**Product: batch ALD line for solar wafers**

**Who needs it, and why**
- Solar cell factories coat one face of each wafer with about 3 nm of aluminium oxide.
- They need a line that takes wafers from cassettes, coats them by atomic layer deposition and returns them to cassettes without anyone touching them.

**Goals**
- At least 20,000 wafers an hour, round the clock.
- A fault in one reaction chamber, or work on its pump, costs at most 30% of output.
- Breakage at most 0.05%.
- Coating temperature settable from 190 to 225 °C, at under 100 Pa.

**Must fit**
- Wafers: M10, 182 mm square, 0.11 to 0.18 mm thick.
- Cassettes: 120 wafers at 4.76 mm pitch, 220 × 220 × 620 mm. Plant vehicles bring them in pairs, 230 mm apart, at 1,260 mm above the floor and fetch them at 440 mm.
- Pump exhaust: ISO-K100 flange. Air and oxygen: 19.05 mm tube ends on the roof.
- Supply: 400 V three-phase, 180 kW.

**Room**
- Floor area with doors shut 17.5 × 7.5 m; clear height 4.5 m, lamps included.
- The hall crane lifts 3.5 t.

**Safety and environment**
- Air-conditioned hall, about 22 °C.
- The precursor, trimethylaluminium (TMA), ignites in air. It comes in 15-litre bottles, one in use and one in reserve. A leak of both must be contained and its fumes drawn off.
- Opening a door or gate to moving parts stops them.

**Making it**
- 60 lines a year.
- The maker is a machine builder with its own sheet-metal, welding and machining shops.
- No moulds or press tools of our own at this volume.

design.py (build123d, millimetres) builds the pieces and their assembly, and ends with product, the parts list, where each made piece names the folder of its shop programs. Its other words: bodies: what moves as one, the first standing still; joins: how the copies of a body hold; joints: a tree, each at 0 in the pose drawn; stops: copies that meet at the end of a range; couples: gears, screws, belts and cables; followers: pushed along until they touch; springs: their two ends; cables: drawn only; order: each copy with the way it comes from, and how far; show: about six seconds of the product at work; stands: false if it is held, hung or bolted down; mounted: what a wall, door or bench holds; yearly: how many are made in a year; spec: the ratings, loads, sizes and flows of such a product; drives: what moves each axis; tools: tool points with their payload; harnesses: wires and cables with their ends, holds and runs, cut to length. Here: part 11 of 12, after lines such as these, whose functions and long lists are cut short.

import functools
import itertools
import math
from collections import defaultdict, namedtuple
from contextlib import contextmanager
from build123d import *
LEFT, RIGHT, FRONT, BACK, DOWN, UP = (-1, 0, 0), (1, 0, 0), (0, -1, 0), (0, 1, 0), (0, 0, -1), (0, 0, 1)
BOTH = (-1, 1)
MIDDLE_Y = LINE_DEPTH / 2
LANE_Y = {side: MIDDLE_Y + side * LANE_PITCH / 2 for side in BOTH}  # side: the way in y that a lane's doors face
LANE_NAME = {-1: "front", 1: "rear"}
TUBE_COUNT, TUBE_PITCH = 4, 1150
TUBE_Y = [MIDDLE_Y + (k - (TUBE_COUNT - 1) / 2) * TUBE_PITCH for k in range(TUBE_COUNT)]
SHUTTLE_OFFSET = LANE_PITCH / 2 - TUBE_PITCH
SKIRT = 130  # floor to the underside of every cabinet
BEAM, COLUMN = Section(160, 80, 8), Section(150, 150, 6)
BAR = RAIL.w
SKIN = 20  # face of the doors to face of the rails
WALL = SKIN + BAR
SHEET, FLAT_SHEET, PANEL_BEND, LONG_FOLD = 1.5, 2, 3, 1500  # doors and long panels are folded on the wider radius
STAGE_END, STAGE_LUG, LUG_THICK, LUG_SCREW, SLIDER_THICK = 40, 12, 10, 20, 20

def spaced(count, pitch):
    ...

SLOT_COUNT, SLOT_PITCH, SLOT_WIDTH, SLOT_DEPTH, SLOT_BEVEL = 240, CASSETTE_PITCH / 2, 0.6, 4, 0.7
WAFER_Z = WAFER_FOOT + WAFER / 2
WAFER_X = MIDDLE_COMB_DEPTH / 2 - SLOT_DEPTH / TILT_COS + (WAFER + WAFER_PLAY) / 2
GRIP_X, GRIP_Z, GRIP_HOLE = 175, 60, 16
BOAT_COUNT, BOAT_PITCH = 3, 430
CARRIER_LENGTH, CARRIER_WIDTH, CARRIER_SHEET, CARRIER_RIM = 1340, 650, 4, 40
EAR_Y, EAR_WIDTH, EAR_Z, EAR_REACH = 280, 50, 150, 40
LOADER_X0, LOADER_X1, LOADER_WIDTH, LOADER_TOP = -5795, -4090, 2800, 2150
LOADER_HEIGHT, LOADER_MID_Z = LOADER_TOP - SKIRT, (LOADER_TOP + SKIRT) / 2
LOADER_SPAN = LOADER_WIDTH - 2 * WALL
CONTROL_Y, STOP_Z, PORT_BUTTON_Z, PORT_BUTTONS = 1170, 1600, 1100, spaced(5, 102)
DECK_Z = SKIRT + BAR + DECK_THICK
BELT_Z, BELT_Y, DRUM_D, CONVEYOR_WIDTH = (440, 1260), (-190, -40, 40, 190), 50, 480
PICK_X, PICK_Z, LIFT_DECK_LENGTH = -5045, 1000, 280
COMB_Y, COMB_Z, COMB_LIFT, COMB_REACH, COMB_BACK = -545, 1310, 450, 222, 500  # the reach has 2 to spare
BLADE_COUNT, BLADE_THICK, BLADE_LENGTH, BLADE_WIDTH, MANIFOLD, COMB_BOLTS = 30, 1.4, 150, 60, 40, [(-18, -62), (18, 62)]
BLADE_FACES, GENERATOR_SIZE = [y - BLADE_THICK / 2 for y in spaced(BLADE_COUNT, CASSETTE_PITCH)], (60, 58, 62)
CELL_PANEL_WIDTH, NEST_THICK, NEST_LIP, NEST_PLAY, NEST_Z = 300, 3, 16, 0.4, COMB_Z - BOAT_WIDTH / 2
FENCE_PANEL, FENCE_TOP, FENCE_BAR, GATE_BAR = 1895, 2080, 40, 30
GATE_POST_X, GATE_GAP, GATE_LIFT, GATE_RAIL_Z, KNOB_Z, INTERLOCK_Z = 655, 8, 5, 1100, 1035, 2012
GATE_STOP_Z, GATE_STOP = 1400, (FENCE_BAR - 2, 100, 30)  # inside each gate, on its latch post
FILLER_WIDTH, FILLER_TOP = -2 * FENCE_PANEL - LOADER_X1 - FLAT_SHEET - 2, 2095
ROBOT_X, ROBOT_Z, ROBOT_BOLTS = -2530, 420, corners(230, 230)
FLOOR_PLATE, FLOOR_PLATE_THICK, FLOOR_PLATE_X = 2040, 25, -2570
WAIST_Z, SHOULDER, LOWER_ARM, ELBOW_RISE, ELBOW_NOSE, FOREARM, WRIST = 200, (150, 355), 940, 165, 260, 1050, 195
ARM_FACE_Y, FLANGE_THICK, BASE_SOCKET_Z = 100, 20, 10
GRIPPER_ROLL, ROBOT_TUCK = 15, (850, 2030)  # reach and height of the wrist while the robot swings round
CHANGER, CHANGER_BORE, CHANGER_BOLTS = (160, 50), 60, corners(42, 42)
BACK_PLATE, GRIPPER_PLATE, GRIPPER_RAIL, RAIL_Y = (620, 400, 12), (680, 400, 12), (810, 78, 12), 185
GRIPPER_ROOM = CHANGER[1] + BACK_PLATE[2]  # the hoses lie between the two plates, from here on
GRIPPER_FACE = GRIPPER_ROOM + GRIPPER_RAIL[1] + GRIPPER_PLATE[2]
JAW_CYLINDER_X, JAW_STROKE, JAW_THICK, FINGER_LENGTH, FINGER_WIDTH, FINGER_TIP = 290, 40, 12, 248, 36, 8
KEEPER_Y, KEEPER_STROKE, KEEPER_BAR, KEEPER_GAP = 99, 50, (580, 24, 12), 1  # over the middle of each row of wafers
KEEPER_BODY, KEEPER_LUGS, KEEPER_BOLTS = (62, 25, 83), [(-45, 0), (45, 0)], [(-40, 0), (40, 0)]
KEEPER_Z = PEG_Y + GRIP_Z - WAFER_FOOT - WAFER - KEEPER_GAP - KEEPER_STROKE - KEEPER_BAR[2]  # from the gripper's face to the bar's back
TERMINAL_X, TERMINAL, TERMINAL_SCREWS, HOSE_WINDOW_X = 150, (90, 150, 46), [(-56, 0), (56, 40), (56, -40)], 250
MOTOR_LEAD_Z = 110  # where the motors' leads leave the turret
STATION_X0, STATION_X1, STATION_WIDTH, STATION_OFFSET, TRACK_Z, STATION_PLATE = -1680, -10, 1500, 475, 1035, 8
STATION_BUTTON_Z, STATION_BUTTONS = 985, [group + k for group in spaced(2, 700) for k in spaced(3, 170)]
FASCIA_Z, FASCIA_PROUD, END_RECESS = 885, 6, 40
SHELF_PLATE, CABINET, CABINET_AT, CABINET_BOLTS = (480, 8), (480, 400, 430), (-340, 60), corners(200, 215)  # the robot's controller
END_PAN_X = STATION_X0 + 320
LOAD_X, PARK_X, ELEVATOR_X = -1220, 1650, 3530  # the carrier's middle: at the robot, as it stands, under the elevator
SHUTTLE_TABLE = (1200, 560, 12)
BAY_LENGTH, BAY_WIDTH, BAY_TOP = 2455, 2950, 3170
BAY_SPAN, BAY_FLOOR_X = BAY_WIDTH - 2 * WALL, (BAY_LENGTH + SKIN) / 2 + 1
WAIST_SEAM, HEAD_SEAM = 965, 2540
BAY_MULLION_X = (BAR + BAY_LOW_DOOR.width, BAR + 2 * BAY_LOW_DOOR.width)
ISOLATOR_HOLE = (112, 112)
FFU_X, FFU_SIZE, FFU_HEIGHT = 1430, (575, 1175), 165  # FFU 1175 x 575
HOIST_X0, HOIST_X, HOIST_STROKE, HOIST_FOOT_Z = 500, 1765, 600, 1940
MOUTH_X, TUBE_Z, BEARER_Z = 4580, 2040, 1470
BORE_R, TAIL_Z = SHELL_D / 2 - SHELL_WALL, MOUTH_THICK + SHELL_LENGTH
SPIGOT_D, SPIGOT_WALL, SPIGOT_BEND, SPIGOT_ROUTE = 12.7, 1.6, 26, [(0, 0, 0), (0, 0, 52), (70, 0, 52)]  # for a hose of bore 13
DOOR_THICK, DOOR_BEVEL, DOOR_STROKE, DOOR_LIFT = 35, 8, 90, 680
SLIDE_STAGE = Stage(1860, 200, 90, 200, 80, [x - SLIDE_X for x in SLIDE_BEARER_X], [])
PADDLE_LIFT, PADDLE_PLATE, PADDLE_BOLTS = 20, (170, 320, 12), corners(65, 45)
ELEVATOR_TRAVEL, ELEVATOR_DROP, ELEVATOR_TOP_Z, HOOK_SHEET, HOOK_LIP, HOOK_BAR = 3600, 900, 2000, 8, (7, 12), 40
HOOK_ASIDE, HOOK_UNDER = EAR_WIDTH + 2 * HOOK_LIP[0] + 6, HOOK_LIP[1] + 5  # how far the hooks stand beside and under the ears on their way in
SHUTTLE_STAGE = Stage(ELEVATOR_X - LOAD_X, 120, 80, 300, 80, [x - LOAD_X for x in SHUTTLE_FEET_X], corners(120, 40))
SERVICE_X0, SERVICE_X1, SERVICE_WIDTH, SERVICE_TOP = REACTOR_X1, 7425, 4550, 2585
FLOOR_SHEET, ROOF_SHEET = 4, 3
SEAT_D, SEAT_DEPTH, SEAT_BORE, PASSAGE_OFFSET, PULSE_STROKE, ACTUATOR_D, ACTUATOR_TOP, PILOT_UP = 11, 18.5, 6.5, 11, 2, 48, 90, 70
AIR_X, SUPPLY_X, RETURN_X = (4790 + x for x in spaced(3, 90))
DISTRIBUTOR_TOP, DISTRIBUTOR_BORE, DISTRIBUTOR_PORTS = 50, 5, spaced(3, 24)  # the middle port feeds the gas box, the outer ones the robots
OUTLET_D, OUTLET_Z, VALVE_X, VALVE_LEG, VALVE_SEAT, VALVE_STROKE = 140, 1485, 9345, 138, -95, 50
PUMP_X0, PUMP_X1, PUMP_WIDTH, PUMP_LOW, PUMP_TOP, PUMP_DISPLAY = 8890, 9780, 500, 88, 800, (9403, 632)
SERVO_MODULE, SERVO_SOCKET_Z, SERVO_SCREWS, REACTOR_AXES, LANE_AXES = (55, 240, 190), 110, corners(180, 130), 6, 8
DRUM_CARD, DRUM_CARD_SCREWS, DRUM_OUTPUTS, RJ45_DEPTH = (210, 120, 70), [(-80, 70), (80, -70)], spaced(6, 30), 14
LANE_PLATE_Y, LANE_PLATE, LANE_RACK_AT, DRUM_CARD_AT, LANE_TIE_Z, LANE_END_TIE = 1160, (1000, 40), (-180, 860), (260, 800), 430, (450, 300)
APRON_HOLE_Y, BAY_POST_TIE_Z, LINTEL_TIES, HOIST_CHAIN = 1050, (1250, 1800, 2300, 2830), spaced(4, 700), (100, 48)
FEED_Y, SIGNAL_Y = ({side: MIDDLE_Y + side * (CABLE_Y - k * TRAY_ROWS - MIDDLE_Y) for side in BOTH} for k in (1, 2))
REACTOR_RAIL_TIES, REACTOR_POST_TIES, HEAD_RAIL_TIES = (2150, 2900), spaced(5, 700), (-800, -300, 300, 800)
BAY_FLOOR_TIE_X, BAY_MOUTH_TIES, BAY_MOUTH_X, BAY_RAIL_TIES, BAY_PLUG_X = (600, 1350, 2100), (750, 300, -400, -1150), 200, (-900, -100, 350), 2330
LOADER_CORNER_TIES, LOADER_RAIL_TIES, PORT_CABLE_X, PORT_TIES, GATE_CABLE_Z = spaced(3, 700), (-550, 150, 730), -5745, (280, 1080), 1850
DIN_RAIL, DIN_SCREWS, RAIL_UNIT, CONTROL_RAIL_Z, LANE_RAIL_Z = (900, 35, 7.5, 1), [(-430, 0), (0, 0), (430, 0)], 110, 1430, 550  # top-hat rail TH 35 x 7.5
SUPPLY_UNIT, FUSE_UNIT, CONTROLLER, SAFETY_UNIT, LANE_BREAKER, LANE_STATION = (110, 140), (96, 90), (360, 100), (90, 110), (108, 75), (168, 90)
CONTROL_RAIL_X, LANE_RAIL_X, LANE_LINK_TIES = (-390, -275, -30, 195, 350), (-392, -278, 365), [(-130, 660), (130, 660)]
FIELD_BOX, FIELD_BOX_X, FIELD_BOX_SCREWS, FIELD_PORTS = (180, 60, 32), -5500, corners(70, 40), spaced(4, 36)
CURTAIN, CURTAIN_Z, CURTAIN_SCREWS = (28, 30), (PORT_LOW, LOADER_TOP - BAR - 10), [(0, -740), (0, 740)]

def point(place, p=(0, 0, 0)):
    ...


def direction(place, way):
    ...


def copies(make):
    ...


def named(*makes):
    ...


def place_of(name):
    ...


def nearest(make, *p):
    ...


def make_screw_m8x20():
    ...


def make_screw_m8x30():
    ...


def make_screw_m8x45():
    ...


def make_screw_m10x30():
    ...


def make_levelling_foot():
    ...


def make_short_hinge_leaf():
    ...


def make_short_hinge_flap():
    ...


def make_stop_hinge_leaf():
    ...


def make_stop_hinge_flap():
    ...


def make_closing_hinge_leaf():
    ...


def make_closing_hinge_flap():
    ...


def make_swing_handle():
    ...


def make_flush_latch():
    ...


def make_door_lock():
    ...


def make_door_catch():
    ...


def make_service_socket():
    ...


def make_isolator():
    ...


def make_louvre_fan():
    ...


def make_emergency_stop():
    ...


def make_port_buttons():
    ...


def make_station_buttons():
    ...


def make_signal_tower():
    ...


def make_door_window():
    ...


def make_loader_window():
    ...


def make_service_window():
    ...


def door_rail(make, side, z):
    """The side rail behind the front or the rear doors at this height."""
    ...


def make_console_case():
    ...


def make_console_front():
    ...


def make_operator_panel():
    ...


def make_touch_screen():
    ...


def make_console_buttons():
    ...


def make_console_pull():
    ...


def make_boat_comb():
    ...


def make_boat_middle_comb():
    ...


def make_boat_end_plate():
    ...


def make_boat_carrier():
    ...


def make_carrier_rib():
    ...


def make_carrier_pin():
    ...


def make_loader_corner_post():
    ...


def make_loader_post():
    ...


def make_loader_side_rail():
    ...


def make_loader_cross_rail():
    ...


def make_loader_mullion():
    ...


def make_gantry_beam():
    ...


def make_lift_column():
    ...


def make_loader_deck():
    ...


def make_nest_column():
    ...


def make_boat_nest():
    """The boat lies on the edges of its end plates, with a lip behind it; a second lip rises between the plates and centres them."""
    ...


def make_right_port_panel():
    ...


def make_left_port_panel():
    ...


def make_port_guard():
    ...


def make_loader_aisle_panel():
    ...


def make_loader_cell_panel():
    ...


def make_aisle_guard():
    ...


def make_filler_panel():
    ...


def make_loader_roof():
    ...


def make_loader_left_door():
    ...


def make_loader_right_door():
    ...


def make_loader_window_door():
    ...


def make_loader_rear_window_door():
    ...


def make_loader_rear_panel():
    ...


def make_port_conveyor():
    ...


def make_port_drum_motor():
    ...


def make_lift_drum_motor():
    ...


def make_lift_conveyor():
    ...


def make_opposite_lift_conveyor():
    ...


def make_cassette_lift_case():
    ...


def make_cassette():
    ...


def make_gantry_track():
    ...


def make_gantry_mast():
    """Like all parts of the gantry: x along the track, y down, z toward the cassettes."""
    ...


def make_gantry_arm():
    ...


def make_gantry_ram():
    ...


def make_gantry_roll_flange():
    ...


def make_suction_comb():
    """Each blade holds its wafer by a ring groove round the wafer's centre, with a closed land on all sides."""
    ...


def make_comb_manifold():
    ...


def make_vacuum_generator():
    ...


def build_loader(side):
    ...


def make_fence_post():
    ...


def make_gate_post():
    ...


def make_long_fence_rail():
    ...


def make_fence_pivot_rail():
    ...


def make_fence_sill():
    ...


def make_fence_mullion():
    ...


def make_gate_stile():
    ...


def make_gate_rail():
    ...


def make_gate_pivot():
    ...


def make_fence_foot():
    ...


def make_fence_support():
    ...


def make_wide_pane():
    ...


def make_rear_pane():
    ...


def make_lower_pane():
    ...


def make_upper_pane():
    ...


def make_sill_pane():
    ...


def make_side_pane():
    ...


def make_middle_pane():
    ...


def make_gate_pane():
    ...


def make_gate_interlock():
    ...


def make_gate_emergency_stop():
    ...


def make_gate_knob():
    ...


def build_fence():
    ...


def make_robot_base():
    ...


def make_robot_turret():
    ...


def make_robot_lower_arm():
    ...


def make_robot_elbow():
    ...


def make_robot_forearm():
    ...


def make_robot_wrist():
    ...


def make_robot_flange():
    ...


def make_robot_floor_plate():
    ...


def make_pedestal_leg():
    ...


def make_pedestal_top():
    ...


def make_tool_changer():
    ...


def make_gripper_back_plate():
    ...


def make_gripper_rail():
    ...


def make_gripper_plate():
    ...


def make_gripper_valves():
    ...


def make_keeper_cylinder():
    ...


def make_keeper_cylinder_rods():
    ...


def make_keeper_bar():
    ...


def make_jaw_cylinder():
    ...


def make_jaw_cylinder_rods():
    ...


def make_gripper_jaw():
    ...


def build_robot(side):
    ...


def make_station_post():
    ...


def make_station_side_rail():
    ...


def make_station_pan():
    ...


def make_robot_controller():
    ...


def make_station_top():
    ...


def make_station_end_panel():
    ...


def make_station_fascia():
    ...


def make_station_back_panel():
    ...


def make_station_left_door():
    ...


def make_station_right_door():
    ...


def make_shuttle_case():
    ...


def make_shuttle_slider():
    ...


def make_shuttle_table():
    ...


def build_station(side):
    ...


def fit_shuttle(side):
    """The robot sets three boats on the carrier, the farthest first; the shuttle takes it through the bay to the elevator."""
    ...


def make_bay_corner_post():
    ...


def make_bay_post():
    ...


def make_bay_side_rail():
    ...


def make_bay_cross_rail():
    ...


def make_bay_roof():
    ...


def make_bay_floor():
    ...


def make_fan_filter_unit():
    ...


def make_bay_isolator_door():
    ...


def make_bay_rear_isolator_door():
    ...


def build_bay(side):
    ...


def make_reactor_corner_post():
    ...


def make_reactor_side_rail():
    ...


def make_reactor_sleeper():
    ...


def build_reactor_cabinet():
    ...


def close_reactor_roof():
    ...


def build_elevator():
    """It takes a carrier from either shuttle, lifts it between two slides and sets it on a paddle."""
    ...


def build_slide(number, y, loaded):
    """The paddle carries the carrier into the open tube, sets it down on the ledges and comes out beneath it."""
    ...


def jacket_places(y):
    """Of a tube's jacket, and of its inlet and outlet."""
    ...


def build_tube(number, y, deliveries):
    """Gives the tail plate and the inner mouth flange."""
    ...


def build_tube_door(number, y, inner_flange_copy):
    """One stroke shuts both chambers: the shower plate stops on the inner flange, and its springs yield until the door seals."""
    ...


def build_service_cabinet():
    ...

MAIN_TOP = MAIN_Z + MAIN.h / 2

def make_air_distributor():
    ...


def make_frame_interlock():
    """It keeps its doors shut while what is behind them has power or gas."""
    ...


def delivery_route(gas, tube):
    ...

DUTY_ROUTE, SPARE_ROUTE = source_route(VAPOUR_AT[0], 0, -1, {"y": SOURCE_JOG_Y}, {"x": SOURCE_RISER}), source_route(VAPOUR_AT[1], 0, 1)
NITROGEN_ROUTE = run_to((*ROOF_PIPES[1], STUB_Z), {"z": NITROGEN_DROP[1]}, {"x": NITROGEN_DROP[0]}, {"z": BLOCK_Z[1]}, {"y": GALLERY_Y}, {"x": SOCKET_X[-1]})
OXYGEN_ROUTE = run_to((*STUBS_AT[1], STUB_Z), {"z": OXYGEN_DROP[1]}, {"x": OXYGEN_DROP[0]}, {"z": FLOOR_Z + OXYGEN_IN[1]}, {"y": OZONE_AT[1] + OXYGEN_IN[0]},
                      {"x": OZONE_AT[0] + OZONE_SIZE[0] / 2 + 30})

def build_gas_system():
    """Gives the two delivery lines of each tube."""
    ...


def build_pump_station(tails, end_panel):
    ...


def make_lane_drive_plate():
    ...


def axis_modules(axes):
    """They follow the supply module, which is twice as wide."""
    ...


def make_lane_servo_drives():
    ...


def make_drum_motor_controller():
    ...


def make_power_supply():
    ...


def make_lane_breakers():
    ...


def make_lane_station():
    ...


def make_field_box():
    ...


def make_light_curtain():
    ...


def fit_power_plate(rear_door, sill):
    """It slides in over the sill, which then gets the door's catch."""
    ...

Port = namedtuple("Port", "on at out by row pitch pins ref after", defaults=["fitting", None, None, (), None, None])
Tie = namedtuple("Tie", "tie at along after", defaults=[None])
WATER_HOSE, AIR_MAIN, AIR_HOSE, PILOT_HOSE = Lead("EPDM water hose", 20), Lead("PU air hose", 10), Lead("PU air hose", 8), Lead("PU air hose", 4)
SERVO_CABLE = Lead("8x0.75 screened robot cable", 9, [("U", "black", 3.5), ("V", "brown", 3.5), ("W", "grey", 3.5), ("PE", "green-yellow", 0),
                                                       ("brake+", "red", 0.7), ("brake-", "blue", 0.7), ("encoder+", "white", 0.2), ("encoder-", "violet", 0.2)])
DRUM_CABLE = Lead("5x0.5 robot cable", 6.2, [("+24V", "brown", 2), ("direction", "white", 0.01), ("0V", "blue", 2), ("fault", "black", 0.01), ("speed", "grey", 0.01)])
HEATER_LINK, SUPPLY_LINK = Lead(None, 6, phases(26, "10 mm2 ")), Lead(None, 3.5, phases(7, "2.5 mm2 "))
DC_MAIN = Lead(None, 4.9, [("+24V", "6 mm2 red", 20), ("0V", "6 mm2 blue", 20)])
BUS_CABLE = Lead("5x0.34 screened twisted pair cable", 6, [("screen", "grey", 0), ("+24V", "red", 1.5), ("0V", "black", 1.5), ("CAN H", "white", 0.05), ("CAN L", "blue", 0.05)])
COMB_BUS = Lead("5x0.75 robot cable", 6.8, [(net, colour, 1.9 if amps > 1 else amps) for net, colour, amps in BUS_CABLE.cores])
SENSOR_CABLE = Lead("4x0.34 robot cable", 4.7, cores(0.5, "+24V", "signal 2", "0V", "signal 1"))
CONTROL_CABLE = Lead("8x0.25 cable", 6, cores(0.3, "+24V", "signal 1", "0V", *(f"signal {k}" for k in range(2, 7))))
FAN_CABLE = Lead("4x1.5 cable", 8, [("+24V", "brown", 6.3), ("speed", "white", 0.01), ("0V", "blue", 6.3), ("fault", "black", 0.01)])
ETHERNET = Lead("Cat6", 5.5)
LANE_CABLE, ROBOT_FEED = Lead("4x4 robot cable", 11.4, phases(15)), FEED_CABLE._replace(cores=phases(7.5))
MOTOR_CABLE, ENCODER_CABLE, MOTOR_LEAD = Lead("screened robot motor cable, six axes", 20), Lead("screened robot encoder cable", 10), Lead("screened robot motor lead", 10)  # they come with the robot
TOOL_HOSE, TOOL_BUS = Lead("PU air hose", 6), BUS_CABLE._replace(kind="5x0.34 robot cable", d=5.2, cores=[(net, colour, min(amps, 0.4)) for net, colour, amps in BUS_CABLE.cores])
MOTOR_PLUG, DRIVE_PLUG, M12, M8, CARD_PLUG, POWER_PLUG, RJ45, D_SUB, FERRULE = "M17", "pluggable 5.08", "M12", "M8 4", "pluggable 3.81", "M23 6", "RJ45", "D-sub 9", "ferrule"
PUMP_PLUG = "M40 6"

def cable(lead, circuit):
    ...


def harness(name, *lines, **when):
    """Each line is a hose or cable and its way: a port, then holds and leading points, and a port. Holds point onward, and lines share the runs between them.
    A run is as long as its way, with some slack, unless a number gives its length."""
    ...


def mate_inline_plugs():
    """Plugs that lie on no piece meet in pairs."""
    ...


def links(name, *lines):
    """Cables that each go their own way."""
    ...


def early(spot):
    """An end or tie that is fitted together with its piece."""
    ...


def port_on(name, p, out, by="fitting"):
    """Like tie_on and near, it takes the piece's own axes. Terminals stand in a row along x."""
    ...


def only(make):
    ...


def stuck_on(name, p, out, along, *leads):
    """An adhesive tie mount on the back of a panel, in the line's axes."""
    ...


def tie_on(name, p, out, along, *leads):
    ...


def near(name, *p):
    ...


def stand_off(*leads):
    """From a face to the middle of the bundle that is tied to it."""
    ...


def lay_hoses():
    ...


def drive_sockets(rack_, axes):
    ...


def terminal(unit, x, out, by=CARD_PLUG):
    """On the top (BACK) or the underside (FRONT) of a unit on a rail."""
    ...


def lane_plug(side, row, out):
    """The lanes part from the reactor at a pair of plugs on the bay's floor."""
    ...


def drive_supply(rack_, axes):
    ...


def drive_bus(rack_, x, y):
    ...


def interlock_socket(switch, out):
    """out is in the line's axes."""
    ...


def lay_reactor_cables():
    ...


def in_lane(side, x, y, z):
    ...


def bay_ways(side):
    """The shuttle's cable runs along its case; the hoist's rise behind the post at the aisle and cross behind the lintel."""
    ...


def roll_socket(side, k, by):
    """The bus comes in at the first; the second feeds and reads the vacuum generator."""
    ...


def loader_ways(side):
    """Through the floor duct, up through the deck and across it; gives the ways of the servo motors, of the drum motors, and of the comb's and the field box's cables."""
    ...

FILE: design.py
def bay_control_ways(side, root):
    """Across the bay's floor and up its outer post; root: the tie at the end of the drive plate."""
    n, outward, z = side > 0, (0, side, 0), SKIRT + BAR + ROOF_SHEET
    floor, isolator, fan, gate = (named(make)[n] for make in (make_bay_floor, make_isolator, make_fan_filter_unit, make_gate_interlock))
    head, post, door_ = door_rail(make_bay_side_rail, side, HEAD_SEAM), named(make_bay_corner_post)[3 * n], named(make_bay_isolator_door, make_bay_rear_isolator_door)[n]
    high, hole_z, wall = [CONTROL_CABLE, CONTROL_CABLE, FAN_CABLE], (SKIRT + TRACK_Z - BAR) / 2, -BAY_SPAN / 2
    mouth = [Tie(floor, in_lane(side, BAY_MOUTH_X, y, z + stand_off(*high, LANE_CABLE, LANE_CABLE)), outward) for y in BAY_MOUTH_TIES]
    ties = [Tie(post, in_lane(side, BAR + stand_off(*high[k:], *[LANE_CABLE] * 2 * (k == 0)), wall - WALL / 2, height), UP) for k, height in enumerate(BAY_POST_TIE_Z[:3])]
    entry = [root, in_lane(side, -100, APRON_HOLE_Y - 20, hole_z - 30), in_lane(side, 70, APRON_HOLE_Y - 25, hole_z - 20), in_lane(side, BAY_MOUTH_X - 10, 930, z + 90), *mouth[:2]]
    rising = [*mouth[2:], in_lane(side, 130, wall + 60, z + 90), in_lane(side, 90, wall + 25, WAIST_SEAM), ties[0]]
    switch = [in_lane(side, 120, wall + 30, 1440), in_lane(side, 190, wall + 10, 1330),
              stuck_on(door_, in_lane(side, 300, SHEET - BAY_WIDTH / 2, 1280), (0, -side, 0), RIGHT, LANE_CABLE, LANE_CABLE), in_lane(side, 480, wall - 10, 1315)]
    inlet, outlet = (port_on(isolator, (x, ISOLATOR_HOLE[1] / 2, -28), BACK, FERRULE) for x in spaced(2, 50))
    feed = [*(Tie(floor, (x, FEED_Y[side], z + stand_off(LANE_CABLE)), LEFT) for x in BAY_FLOOR_TIE_X[::-1]), in_lane(side, BAY_MOUTH_X + 60, -130, z + 10)]
    network = [in_lane(side, BAY_MOUTH_X + 60, 80, z + 10), *(Tie(floor, (x, SIGNAL_Y[side], z + stand_off(ETHERNET)), RIGHT) for x in BAY_FLOOR_TIE_X)]
    first, last = (tie_on(head, (x, 0, -BAR / 2), DOWN, RIGHT, *high[k:]) for k, x in zip((1, 2), BAY_RAIL_TIES))
    overhead, roof = [*entry, *rising, *ties[1:], first], named(make_bay_roof)[n]
    return {"feed": [lane_plug(side, FEED_Y, LEFT), *feed, *rising, *switch, inlet],
            "switched": [*entry, *rising, *switch, outlet],
            "network": [*entry, *network, lane_plug(side, SIGNAL_Y, LEFT)],
            "gate": [*entry, *rising, ties[1], in_lane(side, 80, wall + 50, INTERLOCK_Z - 70), in_lane(side, 10, wall + 115, INTERLOCK_Z), gate_socket(gate)],
            "doors": [*overhead, interlock_socket(lane_interlocks(side)[0], LEFT)],
            "fan": [*overhead, near(head, -320, -side * 45, -50), last, in_lane(side, FFU_X - 100, wall + 30, HEAD_SEAM - 30), in_lane(side, FFU_X, wall + 60, BAY_TOP - 130),
                    *(stuck_on(roof, in_lane(side, FFU_X, y, BAY_TOP), DOWN, (0, -side, 0), FAN_CABLE) for y in (wall + 200, wall + 650)),
                    near(fan, 0, side * 550, -25), port_on(fan, (0, side * 500, 70), DOWN, DRIVE_PLUG)]}


def gate_socket(switch):
    return port_on(switch, (20, FENCE_BAR / 2 + 22, 0), BACK, M12)


def lane_interlocks(side, x0=0, x1=BAY_LENGTH):
    """Those of the bay, the upper ones first, or those between x0 and x1."""
    spots = {switch: place_of(switch).position for switch in named(make_frame_interlock)}
    return [switch for switch, p in spots.items() if x0 < p.X < x1 and side * (p.Y - MIDDLE_Y) > 0]

def lay_lower_doors():
    """Their switches lie in series with those of the doors above."""
    (sill, head, *_), (lower, upper, *_), post = named(make_reactor_side_rail), named(make_frame_interlock)[2:], named(make_reactor_corner_post)[2]
    out, back = ([tie_on(rail, (x, 0, -BAR / 2), DOWN, way, CONTROL_CABLE) for x in HEAD_RAIL_TIES[2:][::way[0]]] for rail, way in ((head, RIGHT), (sill, LEFT)))
    down = [tie_on(post, (z, 0, WALL / 2), UP, LEFT, CONTROL_CABLE) for z in REACTOR_POST_TIES[2::-1]]
    harness("Reactor lower doors", (cable(CONTROL_CABLE, "reactor front doors"), interlock_socket(upper, RIGHT), *out, near(head, 1000, 60, -150), *down,
                                    near(sill, 990, -55, -130), *back, interlock_socket(lower, RIGHT)))
    (_, last, first, second), waist, post, lead = lane_interlocks(-1), door_rail(make_bay_side_rail, -1, WAIST_SEAM), only(make_bay_post), cable(CONTROL_CABLE, "front bay doors")
    x, y = BAY_LENGTH - BAR, WALL - BAR / 2
    down = [stuck_on(post, (x, WALL - lead.d, z), LEFT, DOWN, lead) for z in BAY_POST_TIE_Z[2::-1]]
    links("Bay lower doors",
          (lead, interlock_socket(last, RIGHT), (x - 50, y, HEAD_SEAM - 70), *down, (x - 30, WALL + 20, WAIST_SEAM + 30), (x - 110, WALL + 20, WAIST_SEAM - 60), interlock_socket(second, RIGHT)),
          (lead, interlock_socket(first, RIGHT), tie_on(waist, (BAY_RAIL_TIES[2], 0, -BAR / 2), DOWN, RIGHT, lead), (BAY_MULLION_X[1], WALL + 25, WAIST_SEAM - BAR), interlock_socket(second, LEFT)))


def lay_cell_stops():
    """Each goes by spare cores of the cable of its gate's interlock, or of its station's buttons."""
    gates = [(port_on(switch, (0, FENCE_BAR / 2 + 11, 20 * direction(place_of(switch), DOWN)[2]), tuple(direction(place_of(switch), DOWN)), M12),
              port_on(box, (0, GATE_STOP[1] / 2, 11), BACK, M12)) for switch, box in zip(named(make_gate_interlock), named(make_gate_emergency_stop))]
    desks = [(port_on(bar, (STATION_BUTTONS[0] + 60, 0, -SHEET - 14), DOWN, M12), near(bar, STATION_BUTTONS[0] - 15, 0, -150),
              port_on(nearest(make_emergency_stop, *near(bar, 0, 0, 0)), (0, 0, -40), DOWN, M12)) for bar in named(make_station_buttons)]
    links("Cell stop", *((cable(SENSOR_CABLE, f"cell stop {n}"), *way) for n, way in enumerate(gates + desks, 1)))


def lay_lane(side):
    n, lane = side > 0, LANE_NAME[side]
    board, rack_, card, breakers, station = (named(make)[n] for make in (make_lane_drive_plate, make_lane_servo_drives, make_drum_motor_controller, make_lane_breakers, make_lane_station))
    (servos, drums, comb, box), bay = loader_ways(side), bay_ways(side)
    control, supply = bay_control_ways(side, bay["hoist lift"][0]), named(make_power_supply)[1 + n]
    root = tie_on(board, (0, LANE_TIE_Z, 0), UP, FRONT, *[SERVO_CABLE] * LANE_AXES, *[DRUM_CABLE] * len(drums))
    outputs = [early(port_on(card, (x, -DRUM_CARD[1] / 2, DRUM_CARD[2] / 2), FRONT, CARD_PLUG)) for x in DRUM_OUTPUTS]
    buttons = [in_lane(side, STATION_X0 + 500, 900, 260), stuck_on(named(make_station_end_panel)[n], in_lane(side, STATION_X0 + END_RECESS + FLAT_SHEET, STATION_OFFSET + 100, 700), RIGHT, UP, CONTROL_CABLE),
               port_on(named(make_station_buttons)[n], (0, 0, -SHEET - 14), DOWN, M12)]
    signals = [(CONTROL_CABLE, "gate", -66, control["gate"]), (CONTROL_CABLE, "bay doors", -33, control["doors"]), (CONTROL_CABLE, "station buttons", 0, buttons),
               (FAN_CABLE, "fan", 26, control["fan"]), (COMB_BUS, "comb bus", 46, comb), (BUS_CABLE, "loader bus", 68, box)]
    harness(f"{lane.capitalize()} lane", *((cable(lead, f"{lane} {axis}"), socket, root, *way)
                                           for lead, sockets, ways in ((SERVO_CABLE, drive_sockets(rack_, LANE_AXES), servos | bay), (DRUM_CABLE, outputs, drums))
                                           for socket, (axis, way) in zip(sockets, ways.items())),
            *((cable(lead, f"{lane} {word}"), terminal(station, x, FRONT), root, *way) for lead, word, x, way in signals),
            (ETHERNET, port_on(station, (-72, -20, LANE_STATION[1]), UP, RJ45), near(board, 120, LANE_RAIL_Z, 110), root, *control["network"]),
            (cable(LANE_CABLE, f"{lane} lane"), *control["feed"]),
            (cable(LANE_CABLE, f"{lane} switched"), terminal(breakers, -27, FRONT, FERRULE), near(board, -300, LANE_TIE_Z - 20, 60), near(board, -70, LANE_TIE_Z + 80, 40), root, *control["switched"]))
    ties = [early(tie_on(board, (*p, 0), UP, RIGHT, *[DC_MAIN] * 4)) for p in LANE_LINK_TIES]
    harness(f"{lane.capitalize()} lane 24 V", *((cable(DC_MAIN, lane), terminal(supply, x, BACK, FERRULE), *ties, port) for x, port in
                                                ((15, early(port_on(card, (-DRUM_CARD[0] / 2, 0, 35), LEFT, FERRULE))), (40, terminal(station, -60, BACK, FERRULE)))))
    first, second = lane_interlocks(side)[:2]
    links(f"{lane.capitalize()} lane link",
          (cable(SUPPLY_LINK, f"{lane} drives"), terminal(breakers, -27, BACK, FERRULE), drive_supply(rack_, LANE_AXES)),
          (cable(SUPPLY_LINK, f"{lane} supply"), terminal(breakers, 27, BACK, FERRULE), terminal(supply, -25, BACK, FERRULE)),
          (ETHERNET, port_on(station, (-72, 5, LANE_STATION[1]), UP, RJ45), near(board, 190, 720, 250), drive_bus(rack_, axis_modules(LANE_AXES)[-1], -12)),
          (cable(BUS_CABLE, f"{lane} belt bus"), terminal(station, 65, BACK), port_on(card, (DRUM_CARD[0] / 2, 0, 35), RIGHT, CARD_PLUG)),
          (cable(CONTROL_CABLE, f"{lane} bay doors"), interlock_socket(first, RIGHT), tie_on(door_rail(make_bay_side_rail, side, HEAD_SEAM), (BAY_RAIL_TIES[2], 0, -BAR / 2), DOWN, RIGHT, CONTROL_CABLE),
           in_lane(side, BAY_MULLION_X[1], 25 - BAY_SPAN / 2, HEAD_SEAM - BAR), interlock_socket(second, LEFT)))


def lay_loader_signals(side):
    """From the field box along the ports to both corner posts: light curtain, buttons and stop; the outer post also leads to the tower and the doors."""
    n, lane, y, lines = side > 0, LANE_NAME[side], LANE_Y[side], []
    box, deck, head = named(make_field_box)[n], named(make_loader_deck)[n], door_rail(make_loader_side_rail, side, LOADER_TOP)
    switches = lane_interlocks(side, LOADER_X0, LOADER_X1)
    on_rail = [tie_on(head, (x, 0, -BAR / 2), DOWN, RIGHT, CONTROL_CABLE) for x in LOADER_RAIL_TIES]
    past_mullion = near(head, LOADER_RAIL_TIES[1] + 255, -side * 70, -45)
    for number, k in enumerate(BOTH):
        post, buttons, stop, curtain = (nearest(make, LOADER_X0, y + k * CONTROL_Y, STOP_Z) for make in (make_loader_corner_post, make_port_buttons, make_emergency_stop, make_light_curtain))
        leads = [SENSOR_CABLE, CONTROL_CABLE, SENSOR_CABLE, *[SENSOR_CABLE, CONTROL_CABLE] * (k == side)]
        foot = [*(stuck_on(deck, (PORT_CABLE_X, y + k * v, DECK_Z), UP, (0, k, 0), *leads) for v in PORT_TIES), (PORT_CABLE_X - 10, y + k * (LOADER_SPAN / 2 - 50), DECK_Z + 50)]
        low, middle, high = (tie_on(post, (-k * z, 0, WALL / 2), UP, (-k, 0, 0), *leads[j:]) for j, z in enumerate(LOADER_CORNER_TIES))
        ways = {"curtain": [(PORT_CABLE_X + 35, y + k * LOADER_SPAN / 2, DECK_Z + 65), port_on(curtain, (0, CURTAIN_Z[0] - LOADER_MID_Z, CURTAIN[1] / 2), FRONT, M12)],
                "buttons": [low, port_on(buttons, (PORT_BUTTONS[0], 0, -SHEET - 14), DOWN, M12)],
                "stop": [low, middle, port_on(stop, (0, 0, -40), DOWN, M12)],
                "tower": [low, middle, high, port_on(named(make_signal_tower)[1 + n], (0, 0, -12), DOWN, M12)],
                "doors": [low, middle, high, near(head, -720, -side * 60, -70), on_rail[0], *[on_rail[1], past_mullion] * n, interlock_socket(switches[0], LEFT)]}
        sockets = [(x, k * FIELD_BOX[1] / 4) for x in FIELD_PORTS] + [(FIELD_PORTS[-1], -k * FIELD_BOX[1] / 4)]
        lines += [(cable(lead, f"{lane} port {number + 1} {word}"), port_on(box, (*p, FIELD_BOX[2]), UP, M12), *foot, *way) for lead, p, (word, way) in zip(leads, sockets, ways.items())]
    harness(f"{lane.capitalize()} loader signals", *lines)
    generator = named(make_vacuum_generator)[n]
    harness(f"{lane.capitalize()} comb vacuum", (cable(SENSOR_CABLE, f"{lane} comb vacuum"), roll_socket(side, 1, M8), near(generator, -70, 0, 125), near(generator, -10, 0, 135),
                                                port_on(generator, (15, 0, GENERATOR_SIZE[2]), UP, M8)))
    if side < 0:
        filler = stuck_on(only(make_filler_panel), (LOADER_X1 + FILLER_WIDTH / 2, y - LOADER_WIDTH / 2 + SHEET, INTERLOCK_Z), BACK, RIGHT, CONTROL_CABLE)
        links("Loader interlock link", (cable(CONTROL_CABLE, "loader doors"), interlock_socket(switches[0], RIGHT), on_rail[1], past_mullion, interlock_socket(switches[1], LEFT)),
              (cable(CONTROL_CABLE, "left gate"), interlock_socket(switches[1], RIGHT), on_rail[2],
               *((LOADER_X1 + x, y - LOADER_WIDTH / 2 + CELL_PANEL_WIDTH / 2, GATE_CABLE_Z) for x in (-130, 30)), filler, gate_socket(named(make_gate_interlock)[2])))


def robot_air_way(side):
    """From the header along the reactor's middle sleeper, then beneath bay and station."""
    n, y, under = side > 0, MIDDLE_Y + side * 55, BAY_SPAN / 2 - 70
    sleeper, shelf, floor = nearest(make_reactor_sleeper, ELEVATOR_X, MIDDLE_Y, SKIRT), named(make_station_pan)[2 * n + 1], named(make_bay_floor)[n]
    rear, front = (stuck_on(nearest(make_bay_cross_rail, x, LANE_Y[side], SKIRT), in_lane(side, x, under, SKIRT), DOWN, LEFT, AIR_MAIN) for x in (BAY_LENGTH - BAR / 2, SKIN + BAR / 2))
    return [early(port_on(only(make_air_distributor), (0, side * DISTRIBUTOR_PORTS[-1], DISTRIBUTOR_TOP), UP)), (AIR_X - 50, y, MAIN_TOP + 160), (SERVICE_X0, y + side * 10, MAIN_TOP + 70),
            *(stuck_on(sleeper, (x, y, SKIRT + BEAM.h), UP, LEFT, AIR_MAIN) for x in (4300, 3700, 3100)), (2750, y + side * 150, SKIRT + 60), (2600, y + side * 330, SKIRT - 20), rear,
            *(stuck_on(floor, in_lane(side, x, under, SKIRT + BAR), DOWN, LEFT, AIR_MAIN) for x in (1850, 1250, 650)), front, in_lane(side, -200, 1150, SKIRT - 30),
            *(stuck_on(shelf, in_lane(side, CABINET_AT[0], v, SKIRT + BAR - SHELF_PLATE[1]), DOWN, (0, side, 0), AIR_MAIN) for v in (800, 400)),
            in_lane(side, CABINET_AT[0] - 120, 150, SKIRT - 30), in_lane(side, CABINET_AT[0] - 400, 60, SKIRT - 50)]


def lay_robot(side):
    """The controller takes its feed from the breakers' comb bar, behind the lane's isolator, and its stop and network from the lane's station.
    Its cables and the air enter the robot's base through the pedestal."""
    n, lane, (x0, y0), (w, depth, _), z = side > 0, LANE_NAME[side], CABINET_AT, CABINET, SKIRT + BAR
    cabinet, board, breakers, station, floor, base, turret = (named(make)[n] for make in (
        make_robot_controller, make_lane_drive_plate, make_lane_breakers, make_lane_station, make_robot_floor_plate, make_robot_base, make_robot_turret))
    pan, shelf = named(make_station_pan)[2 * n:2 * n + 2]
    inward = [stuck_on(shelf, in_lane(side, x0, y, z), UP, (0, side, 0), ROBOT_FEED, CONTROL_CABLE, ETHERNET) for y in (720, 560)]
    feed, stop, network = (early(port_on(cabinet, (x, depth / 2, 60), BACK, by)) for x, by in zip(spaced(3, 50), (POWER_PLUG, M12, RJ45)))
    harness(f"{lane.capitalize()} robot feed",
            (cable(ROBOT_FEED, f"{lane} switched"), terminal(breakers, 27, FRONT, FERRULE), near(board, LANE_RAIL_X[0] + 40, LANE_TIE_Z - 50, 130), in_lane(side, x0 - 100, 880, z + 60), *inward, feed),
            (cable(CONTROL_CABLE, f"{lane} robot stop"), terminal(station, 0, BACK), near(board, LANE_RAIL_X[2], LANE_RAIL_Z + 110, 120), near(board, LANE_RAIL_X[2], LANE_TIE_Z, 220), *inward, stop),
            (ETHERNET, port_on(station, (-72, 30, LANE_STATION[1]), UP, RJ45), near(board, LANE_RAIL_X[2] - 72, LANE_TIE_Z, 220), *inward, network))
    leads = [MOTOR_CABLE, ENCODER_CABLE, cable(BUS_CABLE, f"{lane} tool bus"), AIR_MAIN]
    outward = [*(early(stuck_on(pan, in_lane(side, END_PAN_X + x, 0, SKIRT), DOWN, LEFT, *leads)) for x in (100, -200)),
               *(stuck_on(floor, in_lane(side, ROBOT_X + x, 0, FLOOR_PLATE_THICK), UP, LEFT, *leads) for x in (600, 280))]
    sockets = [early(port_on(base, (x, y, BASE_SOCKET_Z), DOWN, by)) for x, y, by in ((-35, 0, PUMP_PLUG), (30, -35, "M23 12"), (30, 35, M12), (65, 0, "fitting"))]
    starts = [[Port(cabinet, in_lane(side, x0 - w / 2, y, z + 70), LEFT, socket.by), in_lane(side, x0 - w / 2 - 390, y / 2, z - 70)] for y, socket in zip((0, -70, 70), sockets)]
    harness(f"{lane.capitalize()} robot", *((lead, *start, *outward, in_lane(side, socket.at[0] + 45, 0, FLOOR_PLATE_THICK + 70), socket)
                                            for lead, start, socket in zip(leads, [*starts, robot_air_way(side)], sockets)))
    x, height = SHOULDER
    links(f"{lane.capitalize()} robot motor",  # from the loom inside the turret to the motors of J1 and J2
          (MOTOR_LEAD, port_on(turret, (-135, -110, MOTOR_LEAD_Z), FRONT, "lead"), near(turret, -135, -235, 200), port_on(turret, (-135, -98, 270), FRONT, POWER_PLUG)),
          (MOTOR_LEAD, port_on(turret, (40, -129, MOTOR_LEAD_Z), FRONT, "lead"), near(turret, 55, -215, MOTOR_LEAD_Z - 10), near(turret, x - 25, -250, MOTOR_LEAD_Z + 5), port_on(turret, (x, -230, height - 100), DOWN, POWER_PLUG)))


def lay_gripper(side):
    """The robot's own air and bus lines come out in the middle of its flange. Each hose loops through a window of the back plate."""
    n, (w, length, _), level = side > 0, TERMINAL, GRIPPER_ROOM + GRIPPER_RAIL[1] / 2
    flange, top = named(make_robot_flange)[n], KEEPER_Z - LUG_THICK - 1
    for j, k in enumerate((1, -1), 2 * n):
        valves, jaw, keeper = (named(make)[j] for make in (make_gripper_valves, make_jaw_cylinder, make_keeper_cylinder))

        def spot(x, y, z):
            return near(flange, k * x, k * y, z)

        def looped(y, by="fitting"):
            return early(port_on(valves, (w / 2, -y, 20), RIGHT, by)), spot(HOSE_WINDOW_X + 20, y, CHANGER[1] + 5), spot(HOSE_WINDOW_X - 15, y, level)

        def supply(way, by, end):
            return (early(port_on(flange, (12 * k, 12 * k * way, -8), UP, end)), spot(20, 16 * way, level - 20), spot(80, 70 * way, level), spot(TERMINAL_X - 15, 125 * way, level - 10),
                    spot(TERMINAL_X, 145 * way, CHANGER[1]), early(port_on(valves, (0, -way * length / 2, 20), (0, -way, 0), by)))

        links(f"{LANE_NAME[side].capitalize()} gripper {('upper', 'lower')[j % 2]}",
              (TOOL_HOSE, *supply(1, "fitting", "fitting")), (cable(TOOL_BUS, f"{LANE_NAME[side]} tool bus"), *supply(-1, M12, "lead")),
              *((PILOT_HOSE, *looped(y), spot(140, y, level + 10), spot(130, y, GRIPPER_FACE), port_on(jaw, (-105, y, 24), LEFT)) for y in spaced(2, 20)),
              *((PILOT_HOSE, *looped(y), spot(130, KEEPER_Y - 10, GRIPPER_FACE + top - z), port_on(keeper, (KEEPER_BODY[0] / 2, 0, top - z), RIGHT)) for y, z in ((35, 75), (55, 55))),
              (cable(SENSOR_CABLE, f"jaw {j + 1}"), *looped(-35, M8), spot(140, -35, level + 10), spot(125, -35, GRIPPER_FACE), port_on(jaw, (-105, -28, 24), LEFT, "lead")),
              (cable(SENSOR_CABLE, f"keeper {j + 1}"), *looped(-58, M8), spot(150, -20, level + 20), spot(90, 50, level + 20), port_on(keeper, (KEEPER_BODY[0] / 2, -6, top - 45), RIGHT, "lead")))


# ======== The whole line, in the order in which it is set up

def build_line():
    end_panel, rear_door, sill = build_service_cabinet()
    deliveries = build_gas_system()
    fit_power_plate(rear_door, sill)
    tails, mouths = zip(*(build_tube(k + 1, y, deliveries[k]) for k, y in enumerate(TUBE_Y)))
    build_pump_station(tails, end_panel)
    build_reactor_cabinet()
    for k, y in enumerate(TUBE_Y):
        build_tube_door(k + 1, y, mouths[k])
    build_elevator()
    for k, y in enumerate(TUBE_Y):
        build_slide(k + 1, y, loaded=k == 0)
    close_reactor_roof()
    for side in BOTH:
        build_bay(side)
        build_station(side)
        fit_shuttle(side)
        build_robot(side)
        build_loader(side)
    build_fence()
    lay_hoses()
    lay_reactor_cables()
    lay_lower_doors()
    lay_cell_stops()
    for side in BOTH:
        lay_lane(side)
        lay_loader_signals(side)
        lay_robot(side)
        lay_gripper(side)
    mate_inline_plugs()


# ======== The line at work

def in_both_lanes(moves):
    return {f"{lane} {name}": value for lane in LANE_NAME.values() for name, value in moves.items()}


def in_tubes(name, value, first=1):
    return {f"{name} {number}": value for number in range(first, TUBE_COUNT + 1)}


def robots(turn, reach, height, pitch, roll=0):
    """The angles that bring both wrists to this reach and height, turned toward the aisle, with the grippers pitched down."""
    run, rise = reach - SHOULDER[0], height - ROBOT_Z - WAIST_Z - SHOULDER[1]
    span, forearm, slope = math.hypot(run, rise), math.hypot(FOREARM, ELBOW_RISE), math.atan2(rise, run)
    lean = 90 - math.degrees(slope + math.acos((LOWER_ARM ** 2 + span ** 2 - forearm ** 2) / (2 * LOWER_ARM * span)))
    dip = math.degrees(math.atan2(ELBOW_RISE, FOREARM) - slope + math.acos((forearm ** 2 + span ** 2 - LOWER_ARM ** 2) / (2 * forearm * span)))
    return {f"{lane} robot J{k}": round(angle, 3) for side, lane in LANE_NAME.items()
            for k, angle in enumerate((-side * turn, lean, dip - lean, 0, pitch - dip, GRIPPER_ROLL - side * roll), 1)}


def jaws(stroke):
    return in_both_lanes({f"robot {half} {what}": value for half in ("upper", "lower") for what, value in (("jaw", stroke), ("keeper", KEEPER_STROKE * (stroke > 0)))})


def working_cycle():
    """The combs fill the boats, the robots serve carriers and loaders, tube 1 is loaded, and the others shut, pump down and pulse."""
    hand, run = WRIST + GRIPPER_FACE + FINGER_LENGTH - FINGER_WIDTH / 2, LOAD_X + BOAT_PITCH - ROBOT_X
    turn, reach = math.degrees(math.atan2(SHUTTLE_OFFSET, run)), math.hypot(SHUTTLE_OFFSET, run)
    carrier_z = TRACK_Z + SHUTTLE_STAGE.height + SLIDER_THICK + SHUTTLE_TABLE[2]
    on_carrier, over_carrier = (robots(turn, reach, carrier_z + CARRIER_SHEET + GRIP_Z + hand + rise, 90, turn - 90) for rise in (0, EAR_Z))
    nest, nest_z = ROBOT_X - (PICK_X - WAFER_Z + GRIP_Z) - hand, COMB_Z
    belts = {f"port {port} {level} belt": 720 for port in (1, 2) for level in ("lower", "upper", "lift")}
    moves = [
        over_carrier | in_both_lanes({"shuttle": LOAD_X - PARK_X, "comb reach": COMB_REACH, "hoist travel": HOIST_X0 - HOIST_X}) | in_tubes("tube door", DOOR_STROKE),
        on_carrier | in_both_lanes({"comb reach": 0, "hoist lift": -HOIST_STROKE / 2}) | in_tubes("door lift", DOOR_LIFT),
        jaws(JAW_STROKE) | in_both_lanes({"comb travel": -COMB_Y - BLADE_COUNT * SLOT_PITCH, "comb lift": round(WAFER_X, 1), "comb roll": 90, "hoist lift": 0}) | in_tubes("slide", SLIDE_STAGE.stroke),
        jaws(0) | in_both_lanes({"comb reach": COMB_REACH, "hoist travel": 0}) | in_tubes("paddle", -PADDLE_LIFT) | {"paddle 1": -PADDLE_LIFT / 2},
        over_carrier | in_both_lanes({"comb reach": 0}) | in_tubes("slide", 0, 2) | {"elevator travel": HOOK_ASIDE - TUBE_PITCH},
        robots(turn, *ROBOT_TUCK, 90) | in_both_lanes({"comb travel": 0, "comb lift": 0, "comb roll": 0, "shuttle": ELEVATOR_X - PARK_X}) | in_tubes("door lift", 0, 2),
        robots(180, *ROBOT_TUCK, 90) | in_tubes("tube door", 0, 2) | {"elevator lift": carrier_z - ELEVATOR_TOP_Z - HOOK_UNDER},
        robots(180, ROBOT_TUCK[0] + 150, nest_z + 90, 30, -60) | in_tubes("isolation valve", VALVE_STROKE, 2),
        robots(180, nest - 280, nest_z + 90, 10, -90) | in_both_lanes({f"port {k} lift": z - PICK_Z for k, z in enumerate(BELT_Z, 1)}) | {"elevator travel": -TUBE_PITCH},
        robots(180, nest, nest_z, 0, -90) | in_both_lanes(belts) | {"elevator lift": carrier_z - ELEVATOR_TOP_Z} | in_tubes("precursor valve", PULSE_STROKE, 2),
        jaws(JAW_STROKE) | in_tubes("precursor valve", 0, 2),
        in_tubes("oxidant valve", PULSE_STROKE, 2),
    ]
    return [{"move": move, "seconds": 0.55} for move in moves]


def flows():
    """Those of the first tube, and the supplies of the gas box."""
    jacket_in, jacket_out = (point(spigot, Vector(SPIGOT_ROUTE[-1]) + Vector(LEFT) * SPIGOT_D) for spigot in jacket_places(TUBE_Y[0])[1:])
    precursor, oxidant = (delivery_route(gas, 0)[-1] for gas in range(2))
    return [{"of": "nitrogen", "bar": 2, "in": NITROGEN_ROUTE[0], "out": precursor, "bore": 4},
            {"of": "TMA vapour", "in": DUTY_ROUTE[0], "out": precursor, "open": {"precursor valve 1": PULSE_STROKE}, "shut": {"precursor valve 1": 0}},
            {"of": "ozone", "in": OXYGEN_ROUTE[0], "out": oxidant, "open": {"oxidant valve 1": PULSE_STROKE}, "shut": {"oxidant valve 1": 0}},
            {"of": "vacuum", "in": (MOUTH_X + TAIL_Z, TUBE_Y[0], TUBE_Z), "out": (VALVE_X, TUBE_Y[0], PUMP_TOP),
             "open": {"isolation valve 1": VALVE_STROKE}, "shut": {"isolation valve 1": 0}, "bore": 45},
            {"of": "water", "bar": 4, "in": jacket_in, "out": jacket_out, "bore": 9}]


if __name__ == "__main__":
    build_line()
    assembly = Compound(children=[
        *copies(make_screw_m8x20),  # Screw m8x20
        *copies(make_screw_m8x30),  # Screw m8x30
        *copies(make_screw_m8x45),  # Screw m8x45
        *copies(make_screw_m10x30),  # Screw m10x30
        *copies(make_levelling_foot),  # Levelling foot
        *copies(make_short_hinge_leaf),  # Short hinge leaf
        *copies(make_short_hinge_flap),  # Short hinge flap
        *copies(make_stop_hinge_leaf),  # Stop hinge leaf
        *copies(make_stop_hinge_flap),  # Stop hinge flap
        *copies(make_closing_hinge_leaf),  # Closing hinge leaf
        *copies(make_closing_hinge_flap),  # Closing hinge flap
        *copies(make_swing_handle),  # Swing handle
        *copies(make_flush_latch),  # Flush latch
        *copies(make_door_lock),  # Door lock
        *copies(make_door_catch),  # Door catch
        *copies(make_service_socket),  # Service socket
        *copies(make_isolator),  # Isolator
        *copies(make_louvre_fan),  # Louvre fan
        *copies(make_emergency_stop),  # Emergency stop
        *copies(make_port_buttons),  # Port buttons
        *copies(make_station_buttons),  # Station buttons
        *copies(make_signal_tower),  # Signal tower
        *copies(make_door_window),  # Door window
        *copies(make_loader_window),  # Loader window
        *copies(make_service_window),  # Service window
        *copies(make_console_case),  # Console case
        *copies(make_console_front),  # Console front
        *copies(make_operator_panel),  # Operator panel
        *copies(make_touch_screen),  # Touch screen
        *copies(make_console_buttons),  # Console buttons
        *copies(make_console_pull),  # Console pull
        *copies(make_boat_comb),  # Boat comb
        *copies(make_boat_middle_comb),  # Boat middle comb
        *copies(make_boat_end_plate),  # Boat end plate
        *copies(make_boat_carrier),  # Boat carrier
        *copies(make_carrier_rib),  # Carrier rib

        *copies(make_carrier_pin),  # Carrier pin
        *copies(make_loader_corner_post),  # Loader corner post
        *copies(make_loader_post),  # Loader post
        *copies(make_loader_side_rail),  # Loader side rail
        *copies(make_loader_cross_rail),  # Loader cross rail
        *copies(make_loader_mullion),  # Loader mullion
        *copies(make_gantry_beam),  # Gantry beam
        *copies(make_lift_column),  # Lift column
        *copies(make_loader_deck),  # Loader deck
        *copies(make_nest_column),  # Nest column
        *copies(make_boat_nest),  # Boat nest
        *copies(make_right_port_panel),  # Right port panel
        *copies(make_left_port_panel),  # Left port panel
        *copies(make_port_guard),  # Port guard
        *copies(make_loader_aisle_panel),  # Loader aisle panel
        *copies(make_loader_cell_panel),  # Loader cell panel
        *copies(make_aisle_guard),  # Aisle guard
        *copies(make_filler_panel),  # Filler panel
        *copies(make_loader_roof),  # Loader roof
        *copies(make_loader_left_door),  # Loader left door
        *copies(make_loader_right_door),  # Loader right door
        *copies(make_loader_window_door),  # Loader window door
        *copies(make_loader_rear_window_door),  # Loader rear window door
        *copies(make_loader_rear_panel),  # Loader rear panel
        *copies(make_port_conveyor),  # Port conveyor
        *copies(make_port_drum_motor),  # Port drum motor
        *copies(make_lift_drum_motor),  # Lift drum motor
        *copies(make_lift_conveyor),  # Lift conveyor
        *copies(make_opposite_lift_conveyor),  # Opposite lift conveyor
        *copies(make_cassette_lift_case),  # Cassette lift case
        *copies(make_cassette),  # Cassette
        *copies(make_gantry_track),  # Gantry track
        *copies(make_gantry_mast),  # Gantry mast
        *copies(make_gantry_arm),  # Gantry arm
        *copies(make_gantry_ram),  # Gantry ram
        *copies(make_gantry_roll_flange),  # Gantry roll flange
        *copies(make_suction_comb),  # Suction comb
        *copies(make_comb_manifold),  # Comb manifold
        *copies(make_vacuum_generator),  # Vacuum generator
        *copies(make_fence_post),  # Fence post
        *copies(make_gate_post),  # Gate post
        *copies(make_long_fence_rail),  # Long fence rail
        *copies(make_fence_pivot_rail),  # Fence pivot rail
        *copies(make_fence_sill),  # Fence sill
        *copies(make_fence_mullion),  # Fence mullion
        *copies(make_gate_stile),  # Gate stile
        *copies(make_gate_rail),  # Gate rail
        *copies(make_gate_pivot),  # Gate pivot
        *copies(make_fence_foot),  # Fence foot
        *copies(make_fence_support),  # Fence support
        *copies(make_wide_pane),  # Wide pane
        *copies(make_rear_pane),  # Rear pane
        *copies(make_lower_pane),  # Lower pane
        *copies(make_upper_pane),  # Upper pane
        *copies(make_sill_pane),  # Sill pane
        *copies(make_side_pane),  # Side pane
        *copies(make_middle_pane),  # Middle pane
        *copies(make_gate_pane),  # Gate pane
        *copies(make_gate_interlock),  # Gate interlock
        *copies(make_gate_emergency_stop),  # Gate emergency stop
        *copies(make_gate_knob),  # Gate knob
        *copies(make_robot_base),  # Robot base
        *copies(make_robot_turret),  # Robot turret
        *copies(make_robot_lower_arm),  # Robot lower arm
        *copies(make_robot_elbow),  # Robot elbow
        *copies(make_robot_forearm),  # Robot forearm
        *copies(make_robot_wrist),  # Robot wrist
        *copies(make_robot_flange),  # Robot flange
        *copies(make_robot_floor_plate),  # Robot floor plate
        *copies(make_pedestal_leg),  # Pedestal leg
        *copies(make_pedestal_top),  # Pedestal top
        *copies(make_tool_changer),  # Tool changer
        *copies(make_gripper_back_plate),  # Gripper back plate
        *copies(make_gripper_rail),  # Gripper rail
        *copies(make_gripper_valves),  # Gripper valves
        *copies(make_keeper_cylinder),  # Keeper cylinder
        *copies(make_keeper_cylinder_rods),  # Keeper cylinder rods
        *copies(make_keeper_bar),  # Keeper bar
        *copies(make_gripper_plate),  # Gripper plate
        *copies(make_jaw_cylinder),  # Jaw cylinder
        *copies(make_jaw_cylinder_rods),  # Jaw cylinder rods
        *copies(make_gripper_jaw),  # Gripper jaw
        *copies(make_station_post),  # Station post
        *copies(make_station_side_rail),  # Station side rail
        *copies(make_station_top),  # Station top
        *copies(make_station_pan),  # Station pan
        *copies(make_robot_controller),  # Robot controller
        *copies(make_station_end_panel),  # Station end panel
        *copies(make_station_fascia),  # Station fascia
        *copies(make_station_back_panel),  # Station back panel
        *copies(make_station_left_door),  # Station left door
        *copies(make_station_right_door),  # Station right door
        *copies(make_shuttle_case),  # Shuttle case
        *copies(make_shuttle_slider),  # Shuttle slider
        *copies(make_shuttle_table),  # Shuttle table
        *copies(make_bay_corner_post),  # Bay corner post
        *copies(make_bay_post),  # Bay post
        *copies(make_bay_side_rail),  # Bay side rail
        *copies(make_bay_cross_rail),  # Bay cross rail
